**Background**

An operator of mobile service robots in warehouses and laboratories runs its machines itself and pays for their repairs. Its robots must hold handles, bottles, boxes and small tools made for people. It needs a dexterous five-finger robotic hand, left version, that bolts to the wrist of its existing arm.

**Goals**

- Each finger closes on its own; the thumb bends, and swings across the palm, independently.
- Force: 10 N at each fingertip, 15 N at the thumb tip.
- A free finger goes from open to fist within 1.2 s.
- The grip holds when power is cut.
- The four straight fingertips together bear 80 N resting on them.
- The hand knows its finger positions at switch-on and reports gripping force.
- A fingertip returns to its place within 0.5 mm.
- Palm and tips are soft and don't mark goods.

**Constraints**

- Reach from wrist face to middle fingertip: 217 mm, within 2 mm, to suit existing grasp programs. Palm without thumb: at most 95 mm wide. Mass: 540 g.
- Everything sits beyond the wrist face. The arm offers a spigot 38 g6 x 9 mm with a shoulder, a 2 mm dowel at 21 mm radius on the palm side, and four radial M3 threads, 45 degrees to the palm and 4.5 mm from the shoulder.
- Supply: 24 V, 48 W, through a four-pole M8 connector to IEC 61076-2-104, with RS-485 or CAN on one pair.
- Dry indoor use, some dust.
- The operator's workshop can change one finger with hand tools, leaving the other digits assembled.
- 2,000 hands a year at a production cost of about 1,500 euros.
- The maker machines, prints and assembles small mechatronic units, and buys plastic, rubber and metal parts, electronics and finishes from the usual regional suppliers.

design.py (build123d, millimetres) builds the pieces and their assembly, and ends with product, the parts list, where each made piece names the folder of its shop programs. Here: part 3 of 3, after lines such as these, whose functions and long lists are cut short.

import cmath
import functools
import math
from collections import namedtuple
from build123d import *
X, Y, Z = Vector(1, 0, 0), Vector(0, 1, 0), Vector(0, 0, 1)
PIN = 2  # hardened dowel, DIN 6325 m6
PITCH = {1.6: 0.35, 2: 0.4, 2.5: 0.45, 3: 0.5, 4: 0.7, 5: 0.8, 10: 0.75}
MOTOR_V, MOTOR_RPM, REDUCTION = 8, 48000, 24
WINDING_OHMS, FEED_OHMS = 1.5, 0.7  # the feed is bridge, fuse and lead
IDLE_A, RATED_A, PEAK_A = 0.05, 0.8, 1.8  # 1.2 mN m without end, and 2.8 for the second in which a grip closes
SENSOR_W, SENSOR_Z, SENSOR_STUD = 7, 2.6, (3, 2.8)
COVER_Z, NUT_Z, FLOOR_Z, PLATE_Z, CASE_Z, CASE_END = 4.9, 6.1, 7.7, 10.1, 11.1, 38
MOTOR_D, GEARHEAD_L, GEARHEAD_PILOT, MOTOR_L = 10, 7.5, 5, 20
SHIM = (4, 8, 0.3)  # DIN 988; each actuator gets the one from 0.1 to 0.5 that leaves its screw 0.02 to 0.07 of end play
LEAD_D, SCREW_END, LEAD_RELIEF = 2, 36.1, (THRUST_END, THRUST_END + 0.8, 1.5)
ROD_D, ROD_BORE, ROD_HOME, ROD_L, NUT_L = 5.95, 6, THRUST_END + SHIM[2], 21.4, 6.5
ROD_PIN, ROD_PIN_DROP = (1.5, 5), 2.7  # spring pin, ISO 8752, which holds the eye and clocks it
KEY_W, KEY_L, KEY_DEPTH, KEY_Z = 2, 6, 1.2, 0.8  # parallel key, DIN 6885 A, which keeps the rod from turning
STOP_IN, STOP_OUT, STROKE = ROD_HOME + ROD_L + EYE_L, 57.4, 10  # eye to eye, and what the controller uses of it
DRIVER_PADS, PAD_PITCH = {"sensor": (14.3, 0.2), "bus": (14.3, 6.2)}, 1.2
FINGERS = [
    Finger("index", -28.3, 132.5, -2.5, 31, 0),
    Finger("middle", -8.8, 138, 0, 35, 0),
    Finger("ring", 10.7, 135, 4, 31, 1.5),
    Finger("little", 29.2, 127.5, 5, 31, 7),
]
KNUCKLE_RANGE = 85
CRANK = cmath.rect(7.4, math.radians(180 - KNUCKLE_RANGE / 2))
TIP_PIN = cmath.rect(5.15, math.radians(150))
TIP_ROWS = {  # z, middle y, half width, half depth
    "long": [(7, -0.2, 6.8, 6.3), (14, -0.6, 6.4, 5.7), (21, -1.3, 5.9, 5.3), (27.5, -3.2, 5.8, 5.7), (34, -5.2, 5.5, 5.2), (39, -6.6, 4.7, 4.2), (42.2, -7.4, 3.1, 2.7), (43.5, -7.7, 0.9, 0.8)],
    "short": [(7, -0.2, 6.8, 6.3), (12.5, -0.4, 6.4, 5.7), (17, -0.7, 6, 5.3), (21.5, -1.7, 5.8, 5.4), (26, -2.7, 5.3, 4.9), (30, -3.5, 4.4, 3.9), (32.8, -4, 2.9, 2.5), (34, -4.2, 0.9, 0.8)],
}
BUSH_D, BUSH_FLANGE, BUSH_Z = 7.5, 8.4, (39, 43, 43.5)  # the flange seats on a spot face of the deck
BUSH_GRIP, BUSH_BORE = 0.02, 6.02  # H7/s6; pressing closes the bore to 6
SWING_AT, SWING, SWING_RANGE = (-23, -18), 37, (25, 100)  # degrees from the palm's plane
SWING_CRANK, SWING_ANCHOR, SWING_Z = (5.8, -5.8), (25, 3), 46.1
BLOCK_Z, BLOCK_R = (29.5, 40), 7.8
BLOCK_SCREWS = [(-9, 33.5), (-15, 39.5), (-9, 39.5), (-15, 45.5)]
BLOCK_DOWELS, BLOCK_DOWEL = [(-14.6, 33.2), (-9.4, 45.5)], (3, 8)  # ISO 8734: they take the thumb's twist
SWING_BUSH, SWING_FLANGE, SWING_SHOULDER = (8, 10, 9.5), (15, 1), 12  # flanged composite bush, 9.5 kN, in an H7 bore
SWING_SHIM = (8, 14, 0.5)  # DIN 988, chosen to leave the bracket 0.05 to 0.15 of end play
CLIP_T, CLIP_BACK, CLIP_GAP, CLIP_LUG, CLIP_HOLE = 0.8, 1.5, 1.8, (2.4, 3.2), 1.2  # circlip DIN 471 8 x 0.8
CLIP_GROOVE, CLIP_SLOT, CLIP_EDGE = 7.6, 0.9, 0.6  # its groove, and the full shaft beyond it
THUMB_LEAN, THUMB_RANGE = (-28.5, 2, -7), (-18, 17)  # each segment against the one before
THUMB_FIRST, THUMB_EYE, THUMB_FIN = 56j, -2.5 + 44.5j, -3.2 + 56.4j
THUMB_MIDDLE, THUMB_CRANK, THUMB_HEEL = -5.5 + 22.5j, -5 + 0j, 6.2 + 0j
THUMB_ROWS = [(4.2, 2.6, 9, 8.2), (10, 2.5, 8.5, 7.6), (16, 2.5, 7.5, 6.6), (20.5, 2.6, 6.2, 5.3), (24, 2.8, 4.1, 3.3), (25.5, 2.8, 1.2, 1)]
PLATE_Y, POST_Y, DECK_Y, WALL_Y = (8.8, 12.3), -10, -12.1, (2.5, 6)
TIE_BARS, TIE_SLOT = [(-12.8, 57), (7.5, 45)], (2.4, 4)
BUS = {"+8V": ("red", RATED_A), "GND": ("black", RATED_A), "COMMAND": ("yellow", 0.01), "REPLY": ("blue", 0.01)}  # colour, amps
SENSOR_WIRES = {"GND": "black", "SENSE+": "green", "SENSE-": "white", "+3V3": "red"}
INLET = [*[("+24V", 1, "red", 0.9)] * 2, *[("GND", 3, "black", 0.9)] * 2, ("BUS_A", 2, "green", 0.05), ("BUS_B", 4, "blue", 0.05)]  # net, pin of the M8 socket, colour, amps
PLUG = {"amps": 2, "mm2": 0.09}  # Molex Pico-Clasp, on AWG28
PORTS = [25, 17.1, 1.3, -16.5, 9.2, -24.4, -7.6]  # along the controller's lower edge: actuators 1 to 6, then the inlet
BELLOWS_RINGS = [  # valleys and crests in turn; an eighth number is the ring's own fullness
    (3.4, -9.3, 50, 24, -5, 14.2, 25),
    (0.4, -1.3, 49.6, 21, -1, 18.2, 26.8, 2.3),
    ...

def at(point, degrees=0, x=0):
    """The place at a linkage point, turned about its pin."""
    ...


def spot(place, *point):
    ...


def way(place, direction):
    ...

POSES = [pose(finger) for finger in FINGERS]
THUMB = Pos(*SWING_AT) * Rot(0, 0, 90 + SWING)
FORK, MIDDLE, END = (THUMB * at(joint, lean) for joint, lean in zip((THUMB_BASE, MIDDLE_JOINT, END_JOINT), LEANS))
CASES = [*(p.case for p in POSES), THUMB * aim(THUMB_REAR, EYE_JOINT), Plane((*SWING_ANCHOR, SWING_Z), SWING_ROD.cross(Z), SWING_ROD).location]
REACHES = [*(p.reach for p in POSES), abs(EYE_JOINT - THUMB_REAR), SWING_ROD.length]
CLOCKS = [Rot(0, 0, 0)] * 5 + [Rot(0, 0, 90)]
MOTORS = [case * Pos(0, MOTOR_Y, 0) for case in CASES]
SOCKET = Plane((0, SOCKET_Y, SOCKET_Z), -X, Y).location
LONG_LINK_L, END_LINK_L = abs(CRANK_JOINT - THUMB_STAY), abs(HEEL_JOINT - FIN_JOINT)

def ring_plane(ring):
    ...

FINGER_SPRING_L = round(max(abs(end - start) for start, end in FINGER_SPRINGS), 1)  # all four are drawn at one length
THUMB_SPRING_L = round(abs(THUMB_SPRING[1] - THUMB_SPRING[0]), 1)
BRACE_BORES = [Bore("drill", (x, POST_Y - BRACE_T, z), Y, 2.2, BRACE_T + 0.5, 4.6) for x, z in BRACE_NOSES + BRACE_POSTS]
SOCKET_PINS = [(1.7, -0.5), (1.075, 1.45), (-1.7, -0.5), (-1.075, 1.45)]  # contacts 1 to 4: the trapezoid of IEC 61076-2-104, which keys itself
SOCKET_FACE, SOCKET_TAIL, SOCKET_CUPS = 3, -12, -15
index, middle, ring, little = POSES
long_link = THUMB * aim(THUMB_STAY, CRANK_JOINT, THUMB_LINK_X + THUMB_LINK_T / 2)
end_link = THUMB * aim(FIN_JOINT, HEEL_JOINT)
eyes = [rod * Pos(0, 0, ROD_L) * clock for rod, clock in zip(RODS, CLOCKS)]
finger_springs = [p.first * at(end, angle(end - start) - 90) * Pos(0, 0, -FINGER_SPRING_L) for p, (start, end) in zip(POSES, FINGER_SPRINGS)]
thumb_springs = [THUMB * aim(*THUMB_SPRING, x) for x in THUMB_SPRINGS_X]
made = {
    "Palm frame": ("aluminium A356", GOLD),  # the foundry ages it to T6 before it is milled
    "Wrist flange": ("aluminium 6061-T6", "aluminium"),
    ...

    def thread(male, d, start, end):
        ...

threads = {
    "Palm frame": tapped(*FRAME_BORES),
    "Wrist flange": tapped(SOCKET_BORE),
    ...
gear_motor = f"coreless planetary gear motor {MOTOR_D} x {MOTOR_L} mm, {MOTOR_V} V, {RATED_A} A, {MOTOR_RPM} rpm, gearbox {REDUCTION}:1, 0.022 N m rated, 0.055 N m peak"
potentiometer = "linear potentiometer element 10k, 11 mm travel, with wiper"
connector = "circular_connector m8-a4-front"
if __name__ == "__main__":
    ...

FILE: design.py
    standard = {  # every thread but the lead screws' is set with medium thread locker, which the joins leave out
        "Wrist screw": "ISO4762 M2.5x6", "Block screw": "ISO10642 M2.5x8", "Cover screw": "ISO4762 M1.6x10", "Anchor screw": "ISO10642 M2x8", "Brace screw": "ISO10642 M2x6",
        "Controller screw": "ISO7045 M2x4", "Shell screw": "ISO7045 M2x5", "Seat screw": "ISO7045 M2x6", "Driver screw": "ISO7045 M1.6x3",
        "Sensor nut": "ISO4035 M3",
    }
    dowels = {"Knuckle pin": 12, "Hook pin": 12, "Crank pin": 12, "Middle pin": 14, "Heel pin": 16, "Thumb pin": 18, "Link pin": 6, "Anchor pin": 6, "Eye pin": 6, "Thumb crank pin": 4}
    pieces = {
        **{name: {"folder": name.lower().replace(" ", "_"), "material": material, "finish": finish, "threads": threads.get(name, [])} for name, (material, finish) in made.items()},
        **{name: {"bought": size} for name, size in standard.items()},
        **{name: {"bought": f"hardened dowel pin {PIN} m6 x {length}, DIN 6325", "material": "hardened steel, 60 HRC", "finish": "ground steel", "grams": round(0.025 * length, 2)} for name, length in dowels.items()},
        "Block dowel": {"bought": "hardened dowel pin {} m6 x {}, steel, ISO 8734".format(*BLOCK_DOWEL), "material": "hardened steel, 60 HRC", "finish": "ground steel", "grams": 0.44},
        "Swing bush": {"bought": "flanged composite bush {} x {} x {}, flange {}".format(*SWING_BUSH, *SWING_FLANGE), "material": "mild steel strip with sintered bronze and PTFE lining", "finish": "tin-plated steel", "grams": 2.75},
        "Swing shim": {"bought": "shim ring {} x {} x {}, steel, DIN 988".format(*SWING_SHIM), "material": "steel strip, cold rolled", "finish": "steel", "grams": 0.41},
        "Swing circlip": {"bought": f"shaft circlip DIN 471 {SWING_BUSH[0]} x {CLIP_T}, groove {CLIP_GROOVE} x {CLIP_SLOT}", "material": "spring steel", "finish": "blackened spring steel", "grams": 0.24, "flexible": True},
        "Screw shim": {"bought": "shim ring {} x {} x {}, steel, DIN 988".format(*SHIM), "material": "steel strip, cold rolled", "finish": "steel", "grams": 0.09},
        **{f"Screw bearing {ring}": {"bought": "thrust ball bearing F3-8M, 3 x 8 x 3.5", "material": "bearing steel 100Cr6", "finish": "steel", "grams": grams} for ring, grams in (("inner", 0.55), ("outer", 0.3))},
        "Rod pin": {"bought": "slotted spring pin ISO 8752 {} x {}, heavy duty, 1.58 kN".format(*ROD_PIN), "material": "spring steel", "finish": "blackened steel", "grams": 0.04},
        "Rod key": {"bought": f"parallel key DIN6885 A {KEY_W} x {KEY_W} x {KEY_L}", "material": "steel C45", "finish": "steel", "grams": 0.17},
        "Motor": {"bought": gear_motor, "material": "steel", "finish": "nickel", "grams": 5.8},
        "Motor rotor": {"bought": gear_motor, "material": "copper", "finish": "copper", "grams": 1.2},
        "Gearhead": {"bought": gear_motor, "material": "steel", "finish": "stainless steel", "grams": 2},
        "Planet carrier": {"bought": gear_motor, "material": "steel", "finish": "steel", "grams": 1},
        "Force sensor": {"bought": "miniature tension and compression load cell 500 N, 1k bridge, square body with eye and M3 stud", "material": "stainless steel", "finish": "stainless steel", "grams": 1.3,
                         "threads": [thread(True, SENSOR_STUD[0], Z * COVER_Z, Z * (COVER_Z + SENSOR_STUD[1]))]},
        "Position track": {"bought": potentiometer, "material": "ceramic", "finish": "black plastic", "grams": 0.05},
        "Position wiper": {"bought": potentiometer, "material": "acetal", "finish": "white plastic", "grams": 0.05},
        "Socket shell": {"bought": connector, "material": "brass, nickel plated", "finish": "nickel", "grams": 5, "threads": [thread(True, 10, Z * SOCKET_TAIL, Z * 0)]},
        "Socket insert": {"bought": connector, "material": "pa66", "finish": "black plastic", "grams": 0.7},
        "Socket contacts": {"bought": connector, "material": "brass, gold plated", "finish": "gold", "grams": 0.6},
    }

    def each(k, *names):
        return [f"{name}-{k}" for name in names]

    def pair(k, name):
        return [f"{name}-{2 * k - 1}", f"{name}-{2 * k}"]

    def every(name, count):
        return [f"{name}-{k + 1}" for k in range(count)]

    def hinge(name, on, moves, place, axis=X, **more):
        return {"name": name, "type": "hinge", "on": on, "moves": moves, "at": place.position, "axis": way(place, axis), **more}

    def loop(first, second, place, axis=X):
        return {"between": [first, second], "at": place.position, "axis": way(place, axis)}

    def spring(copy, first, second, place, length):
        return {"copy": copy, "from": [first, place.position], "to": [second, spot(place, 0, 0, length)]}

    def put(names, place=None, *moves):
        """A step of the order; the moves lead from the copy's place outward, along the axes of place."""
        step = {"put": [names] if isinstance(names, str) else names}
        if len(moves) == 1:
            return {**step, "from": way(place, moves[0].normalized()), "travel": moves[0].length}
        return {**step, "path": [way(place, move) for move in moves]} if moves else step

    PALM = Location()
    bodies, joints, stops, loops, couples, joins, springs, drives, order = {"palm": []}, [], [], [], [], [], [], [], []

    # Fingers: rod, drive link and crank turn the first segment; two crossed links curl the tip with it
    for k, (finger, p) in enumerate(zip(FINGERS, POSES), 1):
        name, plain = finger.name, k - (k > 2)
        first = "Long first segment-1" if name == "middle" else f"First segment-{plain}"
        links = pair(1, "Long coupling link") if name == "middle" else pair(plain, "Coupling link")
        core, cover = each(1, "Short tip core", "Short tip cover") if name == "little" else each(k, "Tip core", "Tip cover")
        pins, link_pins = each(k, "Knuckle pin", "Middle pin", "Hook pin", "Crank pin"), pair(k, "Link pin")
        bodies |= {f"{name} first": [first, *pins, f"Finger spring-{k}"], f"{name} tip": [core, cover], f"{name} coupling": links + link_pins, f"{name} drive link": each(k, "Drive link", "Eye pin")}
        joints += [
            hinge(f"{name} knuckle", "palm", f"{name} first", p.first, range=[-finger.bend, KNUCKLE_RANGE - finger.bend]),
            hinge(f"{name} middle joint", f"{name} first", f"{name} tip", p.tip),
            hinge(f"{name} coupling pivot", "palm", f"{name} coupling", p.link),
            hinge(f"{name} crank pivot", f"{name} first", f"{name} drive link", p.first * at(CRANK)),
        ]
        stops.append({"joint": f"{name} knuckle", "at": -finger.bend, "between": [first, f"Knuckle seat-{k}"]})
        loops += [loop(f"{name} coupling", f"{name} tip", p.tip * at(TIP_PIN)), loop(f"{name} drive link", f"{name} rod", p.drive)]
        springs.append(spring(f"Finger spring-{k}", f"{name} tip", f"{name} first", finger_springs[k - 1], FINGER_SPRING_L))
        joins += [
            [cover, core, "overmould"], *([pin, first, "press"] for pin in pins), *([pin, link, "press"] for pin in link_pins for link in links),
            [*each(k, "Eye pin", "Drive link"), "press"], [*each(k, "Anchor pin", "Actuator anchor"), "press"], [f"Guide bush-{k}", "Palm frame-1", "press"],
        ]
        order += [
            {"group": f"{name} tip", "steps": [put(core), put(cover, p.tip, 45 * Z)]},
            {"group": f"{name} drive link", "steps": [put(f"Drive link-{k}"), put(f"Rod eye-{k}", p.case, -10 * Z), put(f"Eye pin-{k}", p.case, 10 * X)]},
            {"group": f"{name} finger", "steps": [
                put(links[0]), put(link_pins, p.seat, 10 * X), put(f"Knuckle seat-{k}", p.seat, 12 * X), put(f"@{name} tip", p.seat, 15 * X), put(links[1], p.seat, 12 * X),
                put(f"Finger spring-{k}", p.first, 10 * Y), put(first, p.first, 2.3 * Y, -64 * Z), put(pins[:3], p.seat, 18 * X),
                put(f"@{name} drive link", p.seat, -12 * Y), put(pins[3], p.seat, 15 * X),
            ]},
        ]

    # Thumb: the bracket swings, the fork bends on it, and two links pass the bend on
    bracket_pins = [*pair(1, "Pivot pin"), *pair(1, "Long pivot pin"), "Anchor pin-5"]
    middle_pins = [*pair(1, "Thumb pin"), "Thumb crank pin-1"]
    bodies |= {
        "thumb bracket": ["Thumb bracket-1", "Swing shim-1", "Swing circlip-1", *bracket_pins],
        "thumb first": ["Thumb fork-1", "Thumb sleeve-1", "Eye pin-5", "Link pin-9"],
        "thumb middle": ["Thumb middle-1", *pair(1, "Thumb spring"), *middle_pins],
        "thumb tip": ["Thumb core-1", "Thumb cover-1", "Heel pin-1"],
        "thumb long link": ["Thumb long link-1"],
        "thumb end link": ["Thumb end link-1"],
    }
    joints += [
        hinge("thumb swing", "palm", "thumb bracket", THUMB * Pos(0, 0, sum(BLOCK_Z) / 2), Z, range=[limit - SWING for limit in SWING_RANGE]),
        hinge("thumb base", "thumb bracket", "thumb first", FORK, range=THUMB_RANGE),
        hinge("thumb middle joint", "thumb first", "thumb middle", MIDDLE),
        hinge("thumb end joint", "thumb middle", "thumb tip", END),
        hinge("long link pivot", "thumb bracket", "thumb long link", long_link),
        hinge("end link pivot", "thumb first", "thumb end link", end_link),
        hinge("thumb actuator pivot", "thumb bracket", "thumb actuator", CASES[4]),
        hinge("swing actuator pivot", "palm", "swing actuator", CASES[5], Y),
    ]
    loops += [
        loop("thumb long link", "thumb middle", long_link * Pos(0, 0, LONG_LINK_L)), loop("thumb end link", "thumb tip", END * at(THUMB_HEEL)),
        loop("thumb rod", "thumb first", FORK * at(THUMB_EYE)), loop("swing rod", "thumb bracket", THUMB * Pos(*SWING_CRANK, SWING_Z), Z),
    ]
    springs += [spring(copy, "thumb first", "thumb tip", place, THUMB_SPRING_L) for copy, place in zip(pair(1, "Thumb spring"), thumb_springs)]
    joins += [
        *([pin, "Thumb bracket-1", "press"] for pin in bracket_pins), ["Anchor pin-6", "Palm frame-1", "press"],
        *([pin, "Thumb fork-1", "press"] for pin in ("Eye pin-5", "Link pin-9")), *([pin, "Thumb middle-1", "press"] for pin in middle_pins),
        ["Heel pin-1", "Thumb core-1", "press"], ["Thumb cover-1", "Thumb core-1", "overmould"], ["Thumb sleeve-1", "Thumb fork-1", "snap"],
        *([copy, "Bearing block-1", "press"] for copy in ("Swing bush-1", *pair(1, "Block dowel"))), ["Swing circlip-1", "Thumb bracket-1", "snap"],
        ["Palm cover-1", "Palm shell-1", "glue"], ["Palm cover-1", "Back shell-1", "glue"],  # silicone adhesive, which peels for service
        ["Thumb sleeve-1", "Palm cover-1", "glue"],  # curing silicone on the spigot, loaded in shear; bonded on the bench, the two go on as one glove
    ]

    # Actuators: motor, planetary gearhead, 1:1 spur gears, and a greased, self-locking M2 lead screw in the brass rod
    ACTUATORS = [*(finger.name for finger in FINGERS), "thumb", "swing"]
    for k, (name, case, motor, reach) in enumerate(zip(ACTUATORS, CASES, MOTORS, REACHES), 1):
        home, (pinion, wheel) = "palm" if k < 5 else f"{name} actuator", pair(k, "Spur gear")
        fixed = each(k, "Actuator case", "Bearing plate", "Gear cover", "Force sensor", "Sensor nut", "Screw shim", "Motor", "Gearhead", "Position track", "Driver board")
        bodies[home] = bodies.get(home, []) + fixed + pair(k, "Screw bearing outer") + pair(k, "Cover screw") + pair(k, "Driver screw")
        bodies |= {
            f"{name} rod": each(k, "Push rod", "Rod eye", "Rod pin", "Rod key", "Position wiper"), f"{name} screw": [f"Lead screw-{k}", *pair(k, "Screw bearing inner"), wheel],
            f"{name} pinion": [f"Planet carrier-{k}", pinion], f"{name} rotor": [f"Motor rotor-{k}"],
        }
        joints += [
            {**hinge(f"{name} stroke", home, f"{name} rod", case * Pos(0, 0, CASE_END), Z), "type": "slide", "range": [STOP_IN - reach, (index.reach if k < 5 else STOP_OUT) - reach]},
            hinge(f"{name} screw", home, f"{name} screw", case * Pos(0, 0, (PLATE_Z + CASE_Z) / 2), Z),
            hinge(f"{name} pinion", home, f"{name} pinion", motor * Pos(0, 0, CASE_Z + 1), Z),
            hinge(f"{name} rotor", home, f"{name} rotor", motor * Pos(0, 0, CASE_Z + GEARHEAD_L + 1), Z),
        ]
        couples += [
            {"follows": f"{name} screw", "drive": f"{name} stroke", "ratio": -360 / PITCH[LEAD_D], "between": each(k, "Lead screw", "Push rod")},
            {"follows": f"{name} pinion", "drive": f"{name} screw", "ratio": -1, "between": [pinion, wheel]},
            {"follows": f"{name} rotor", "drive": f"{name} pinion", "ratio": REDUCTION, "between": each(k, "Motor rotor", "Planet carrier"), "unit": True},
        ]
        joins += [
            [*each(k, "Gearhead", "Actuator case"), "glue"], [pinion, f"Planet carrier-{k}", "glue"], [*each(k, "Rod key", "Push rod"), "glue"], [*each(k, "Position wiper", "Rod key"), "glue"],
            [wheel, f"Lead screw-{k}", "glue"], [*each(k, "Rod pin", "Push rod"), "press"], [*each(k, "Rod pin", "Rod eye"), "press"],
            [*each(k, "Position track", "Driver board"), "solder"], [*each(k, "Motor", "Driver board"), "solder"],
        ]
        order += [
            {"group": f"{name} spindle", "steps": [
                put(f"Lead screw-{k}"), *(put(each(n, "Screw bearing inner", "Screw bearing outer"), case, move) for n, move in ((2 * k - 1, -10 * Z), (2 * k, 25 * Z))),
                put(f"Screw shim-{k}", case, 20 * Z), put(f"Push rod-{k}", case, 20 * Z),
            ]},
            {"group": f"{name} cover", "steps": [put(f"Gear cover-{k}"), put(f"Force sensor-{k}", case, -8 * Z), put(f"Sensor nut-{k}", case, 8 * Z)]},
            {"group": f"{name} driver", "steps": [put(f"Driver board-{k}"), put(f"Position track-{k}", case, 5 * X)]},
            {"group": f"{name} actuator", "steps": [
                put(f"Actuator case-{k}"), put(f"@{name} spindle", case, -42 * Z), put(f"Bearing plate-{k}", case, -8 * Z),
                put(each(k, "Gearhead", "Motor", "Planet carrier", "Motor rotor"), case, 30 * Z), put(pinion, case, -8 * Z), put(wheel, case, -8 * Z),
                put(f"@{name} cover", case, -8 * Z), put(pair(k, "Cover screw"), case, -14 * Z),
                put(f"Rod key-{k}", case, -8 * X), put(f"Position wiper-{k}", case, -8 * X),
                put(f"@{name} driver", case, -6 * X), put(pair(k, "Driver screw"), case, -8 * X),
                *([put(f"Rod eye-{k}", case, 8 * Z), put(f"Rod pin-{k}", eyes[k - 1], -10 * Y)] if k > 4 else [put(f"Actuator anchor-{k}", case, -8 * Z), put(f"Anchor pin-{k}", case, 10 * X)]),
            ]},
        ]

    # The rod gives 117 N without end, at 10.4 mm/s, and 273 N at peak (235 N at a thread friction of 0.15); unloaded it runs 13.3 mm/s.
    # With springs and pins, 10 N at a fingertip take 200 N at most, and 15 N at the thumb 215 N: the motor gives these only while
    # the grip closes, and the screw then holds it without current.
    # Torques hold for the cranks as drawn; speeds are means over the range, at the rated force.
    GEARS_EFFICIENCY, THREAD_FRICTION = 0.8 * 0.95, 0.12
    flank_d = LEAD_D - 0.65 * PITCH[LEAD_D]
    screw_arm = flank_d / 2 * math.tan(math.atan(PITCH[LEAD_D] / math.pi / flank_d) + math.atan(THREAD_FRICTION / math.cos(math.radians(30))))
    newtons_per_amp = 1000 * MOTOR_V / (MOTOR_RPM * math.tau / 60) * REDUCTION * GEARS_EFFICIENCY / screw_arm
    rated_rpm = MOTOR_RPM * (1 - RATED_A * (WINDING_OHMS + FEED_OHMS) / MOTOR_V)
    stroke_seconds = STROKE / (rated_rpm / 60 / REDUCTION * PITCH[LEAD_D])
    AXES = [*(f"{finger.name} knuckle" for finger in FINGERS), "thumb base", "thumb swing"]
    cranks = [*((p.drive, p.seat, (0, KNUCKLE_RANGE)) for p in POSES), (CASES[4], FORK, THUMB_RANGE), (CASES[5], THUMB * Pos(0, 0, SWING_Z), SWING_RANGE)]
    for k, (axis, (pull, pivot, (low, high))) in enumerate(zip(AXES, cranks), 1):
        arm = (pivot.position - pull.position).cross(way(pull, Z)).length
        rated, peak = (round((amps - IDLE_A) * newtons_per_amp * arm / 1000, 2) for amps in (RATED_A, PEAK_A))
        drives.append({"joint": axis, "by": each(k, "Motor", "Motor rotor"), "rated": rated, "peak": peak, "speed": round((high - low) / stroke_seconds)})

    order += [
        {"group": "thumb tip", "steps": [put("Thumb core-1"), put("Thumb cover-1", END, 25 * Z)]},
        {"group": "swing bearing", "steps": [
            put("Bearing block-1"), put(pair(1, "Block dowel"), PALM, 8 * Y), put("Swing bush-1", PALM, 12 * Z),
            put("Thumb bracket-1", PALM, 15 * Z), put("Swing shim-1", PALM, -5 * Z), put("Swing circlip-1", PALM, -5 * Z),
            put("@swing actuator", CASES[5], -15 * Z), put("Long pivot pin-2", PALM, 20 * Z),
        ]},
        {"group": "thumb", "steps": [
            put("Thumb fork-1"), put("@thumb actuator", CASES[4], -50 * Z), put("Eye pin-5", THUMB, -15 * X), put("Thumb end link-1", end_link, 8 * Z), put("Link pin-9", THUMB, -15 * X),
            put(pair(1, "Thumb spring"), MIDDLE, 10 * Y), put("Thumb middle-1", MIDDLE, 35 * Z), put("Thumb pin-1", THUMB, -22 * X), put("Thumb long link-1", long_link, 3 * Y - 14 * Z, 20 * Y - 20 * Z),
            put("Thumb crank pin-1", MIDDLE, 8 * X), put("@thumb tip", END, 12 * Z), put(["Thumb pin-2", "Heel pin-1"], THUMB, -22 * X),
            put("@swing bearing", THUMB, -25 * Z), put("Anchor pin-5", THUMB, 15 * X), put("Pivot pin-1", THUMB, -8 * X), put("Long pivot pin-1", THUMB, 8 * X), put("Pivot pin-2", THUMB, -25 * X),
        ]},
        {"group": "wrist", "steps": [put("Wrist flange-1"), put(each(1, "Socket shell", "Socket insert", "Socket contacts"), PALM, 20 * Y)]},
        put("Palm frame-1"),
    ]
    for k, (name, case) in enumerate(zip(ACTUATORS, CASES[:4]), 1):  # the dowels are pressed on the bench; each actuator goes through the deck aslant and swings down on its pad
        slant = {"at": spot(case, 0, -ROD_D / 2, BUSH_Z[1] - 1), "axis": way(case, -X), "angle": 12}
        order += [
            {**put(f"@{name} actuator", case * Rot(-slant["angle"], 0, 0), -12 * Z, -35 * Y), "turn": slant}, put(pair(k, "Anchor screw"), case, 12 * Y), put(f"Guide bush-{k}", case, 20 * Z),
            put(f"@{name} finger", case, 25 * Z), put(pair(k, "Seat screw"), case, 15 * Y), put(f"Rod pin-{k}", case, -15 * Y),
        ]
    order += [
        put("Palm brace-1", PALM, -15 * Y), put(every("Brace screw", len(BRACE_BORES)), PALM, -12 * Y),
        put("@thumb", PALM, -40 * Y), put(every("Block screw", len(BLOCK_SCREWS)), PALM, 12 * Y), put("Anchor pin-6", PALM, -30 * Z),
        put("@wrist", PALM, -10 * Z), put(every("Wrist screw", 4), PALM, -30 * Z),
        put("Insulator-1", PALM, 5 * Y), put("Controller-1", PALM, 5 * Y), put(pair(1, "Controller screw"), PALM, 8 * Y),
        put("Back shell-1", PALM, 25 * Y), put(every("Shell screw", 6)[2:], PALM, 15 * Y),
        put("Palm shell-1", PALM, -14.2 * Y, 40 * X, -30 * Y), put(pair(1, "Shell screw"), PALM, -20 * Y),
        {"group": "glove", "steps": [put("Palm cover-1"), put("Thumb sleeve-1", THUMB * ring_plane(BELLOWS_RINGS[2]).location, 15 * Z)]}, put("@glove", FORK, 120 * Z),
    ]

    # Rails: 24 V, 2 A from the M8 socket, which the arm's stop circuit switches; the lead screws then hold the grip.
    # A controller board with a 2.5 A fuse and a suppressor makes two rails of 8 V, 5 A, each for three drivers: 2.6 A at their rating, and 4.3 A
    # in a grip at full force and full duty. Each board makes its own 3.3 V, 0.05 A. The drivers report their currents, and the controller
    # trims their duty, which costs speed and no force, to keep the inlet at 2 A. A suppressor on each rail takes the motors' braking energy.
    # Each driver feeds its motor by the motor's pins: 0.8 A rated, and 1.8 A where its bridge chops.
    # It reads the potentiometer under it and the load cell by the cell's lead, and hangs on a four-wire lead (2.2 A) with a 2 A plug and a 1.5 A fuse
    # on the controller. The drivers have addresses, so the plugs may be swapped.
    LEAD_WAYS = [  # from the gear cover through a window of the frame
        [55, (-32.6, 2, 68), (-30, 4, 60.5), (-24, 5, 58), (-18.5, 8, 58), (-18.5, 13.5, 59.5), (-24, 15, 66)],
        [36, (-16.5, 1, 73), (-17.2, 4, 65.5), (-17.2, 11, 64), (-17.1, 14.6, 67.5)],
        [52, (-0.9, -1.5, 72), (1.5, -1.5, 62.5), (5, 4, 57.5), (5.4, 11, 56), (3.6, 14.8, 60), (1.2, 15.6, 66.5)],
        [31, (16, 1.5, 66), (15, 5, 62.5), (15, 11, 62.5), (16, 14.6, 66.5)],
        [60, (-16, -21, 55.5), (-11.5, -10, 55), (-15.5, 1, 53), (-17, 10, 51.6), (-15, 14, 52.6), "frame", 16],
        [45, (22.4, -3, 37.5), (22, 1, 33.5), (18, 4.5, 29.3), (10, 6, 29.6), (6, 11, 33), (7, 14, 38), "frame", 35, (16, 14.8, 57)],
    ]
    FRAME_TIES = {k: (x, PLATE_Y[1] + 1.1, z) for k, (x, z) in enumerate(TIE_BARS, 5)}  # the two leads that move
    harnesses = []
    for k, (name, case, run) in enumerate(zip(ACTUATORS, CASES, LEAD_WAYS), 1):
        driver = {"board": f"Driver board-{k}", "out": way(case, -Z)}
        cell = case * CLOCKS[k - 1]
        cell_way = [13.5, spot(case, -7.4, 0, 5.5)] if k < 6 else [19.5, spot(case, -3.5, -5.8, 3.6), spot(case, -7, -2.5, 6)]
        grip = {"tie": f"Gear cover-{k}"} if k in FRAME_TIES else {"by": "glue", "on": f"Gear cover-{k}"}
        holds = {"cover": {**grip, "at": spot(case, -7.6, DRIVER_PADS["bus"][1], 7.8), "along": way(case, -Z)}}
        if k in FRAME_TIES:
            holds["frame"] = {"tie": "Palm frame-1", "at": FRAME_TIES[k], "along": Z, "after": "Controller screw-2"}
        harnesses += [
            {"name": f"{name} load cell", "after": f"Driver screw-{2 * k}",
             "ends": {"cell": {"on": f"Force sensor-{k}", "by": "lead", "at": spot(cell, -SENSOR_W / 2, 0, 3.5), "out": way(cell, -X), "row": way(cell, Y), "pitch": 0.6}, "driver": {**driver, "ref": "J2"}},
             "runs": [["cell", *cell_way, "driver"]],
             "wires": [[net, f"cell.{pin}", f"driver.{pin}", f"AWG36 PTFE {colour}", 0.004] for pin, (net, colour) in enumerate(SENSOR_WIRES.items(), 1)]},
            {"name": f"{name} lead", "after": f"Driver screw-{2 * k}", "holds": holds,
             "ends": {"driver": {**driver, "ref": "J1"}, "plug": {"board": "Controller-1", "ref": f"J{k}", **PLUG, "after": "Controller screw-2", "keyed": "need not be: one bus, addressed drivers"}},
             "runs": [["driver", 5.6, "cover", *run, "plug"]],
             "wires": [[net if pin > 1 else f"{net}>FUSED{k}", f"driver.{pin}", f"plug.{pin}", f"AWG28 PTFE flex {colour}", amps] for pin, (net, (colour, amps)) in enumerate(BUS.items(), 1)]},
        ]
    harnesses.append({
        "name": "inlet", "after": "Controller screw-2",
        "ends": {"socket": {"on": "Socket contacts-1", "by": "solder", "at": spot(SOCKET, 0, 0, SOCKET_CUPS), "out": -Y,
                            "pins": {str(pin): spot(SOCKET, x, y, SOCKET_CUPS) for pin, (x, y) in enumerate(SOCKET_PINS, 1)}},
                 "plug": {"board": "Controller-1", "ref": f"J{len(PORTS)}", **PLUG}},
        "holds": {"frame": {"by": "glue", "on": "Palm frame-1", "at": (5, PLATE_Y[1] + 1.5, 50.5), "along": Z}},
        "runs": [{"via": ["socket", 60, (0, -1, 17), (1.5, -0.5, 27), (2.5, 4.6, 30.8), (3, 10.6, 33), (3, 14.8, 41), "frame"], "cover": "sleeve"},  # sleeved through the frame's window
                 ["frame", 25, "plug"]],
        "wires": [[net, f"socket.{cup}", f"plug.{pin}", f"AWG28 PTFE flex {colour}", amps] for pin, (net, cup, colour, amps) in enumerate(INLET, 1)],
    })

    def grasp(index, middle, ring, little, base, swing, seconds):
        fingers = [bend - finger.bend for bend, finger in zip((index, middle, ring, little), FINGERS)]
        return {"move": dict(zip(AXES, [*fingers, base, swing - SWING])), "seconds": seconds}

    TIPS = [("Tip cover-1", index.tip, "long"), ("Tip cover-2", middle.tip, "long"), ("Tip cover-3", ring.tip, "long"), ("Short tip cover-1", little.tip, "short")]
    product = {
        "name": "Five-finger linkage hand, left",
        "yearly": 2000,
        "pieces": pieces, "bodies": bodies, "joins": joins, "joints": joints, "stops": stops, "loops": loops, "couples": couples, "springs": springs, "drives": drives, "order": order, "harnesses": harnesses,
        "slings": [["Thumb sleeve-1", "palm", "thumb first"]],  # bonded to the cover and snapped on the fork, it folds between them
        "bends": [["Palm cover-1", copy] for copy in ("Thumb bracket-1", "Thumb fork-1", "Actuator case-5")],  # its fold gives way to the thumb
        "tools": [
            *({"on": name, "at": spot(place, 0, TIP_ROWS[size][4][1] - TIP_ROWS[size][4][3], TIP_ROWS[size][4][0]), "payload_kg": 1} for name, place, size in TIPS),
            {"on": "Thumb cover-1", "at": spot(END, 0, THUMB_ROWS[3][1] - THUMB_ROWS[3][3], THUMB_ROWS[3][0]), "payload_kg": 1.5},
        ],
        "show": [
            grasp(0, 0, 0, 0, -6, 30, 0.5), grasp(0, 0, 0, 0, 0, 81, 0.7), grasp(40.7, 0, 0, 0, 5, 81, 0.7), grasp(0, 0, 30, 55, -4, 88, 0.7),
            grasp(45, 55, 65, 70, -4, 88, 0.6), grasp(0, 85, 85, 85, 0, 45, 0.9), grasp(85, 85, 85, 85, 12, 35, 0.9), grasp(0, 0, 1.5, 7, 0, SWING, 1),
        ],
        "tolerances": {"Guide bush": {"features": [{"at": [(BUSH_D + BUSH_GRIP) / 2, 0, sum(BUSH_Z[:2]) / 2], "size": "js6"}]}},  # the band of s6 about the size as drawn
        "stands": False, "mounted": ["Wrist flange-1"], "part_of": "robot arm",
        "carries": [{"on": [name for name, *_ in TIPS], "newtons": 80, "way": Y}],
        "spec": {"size": [None, None, 217], "grams": 540, "volts": 24, "watts": 48, "loads": [{"on": "Thumb cover-1", "newtons": 15, "way": way(END, Y)}]},
    }
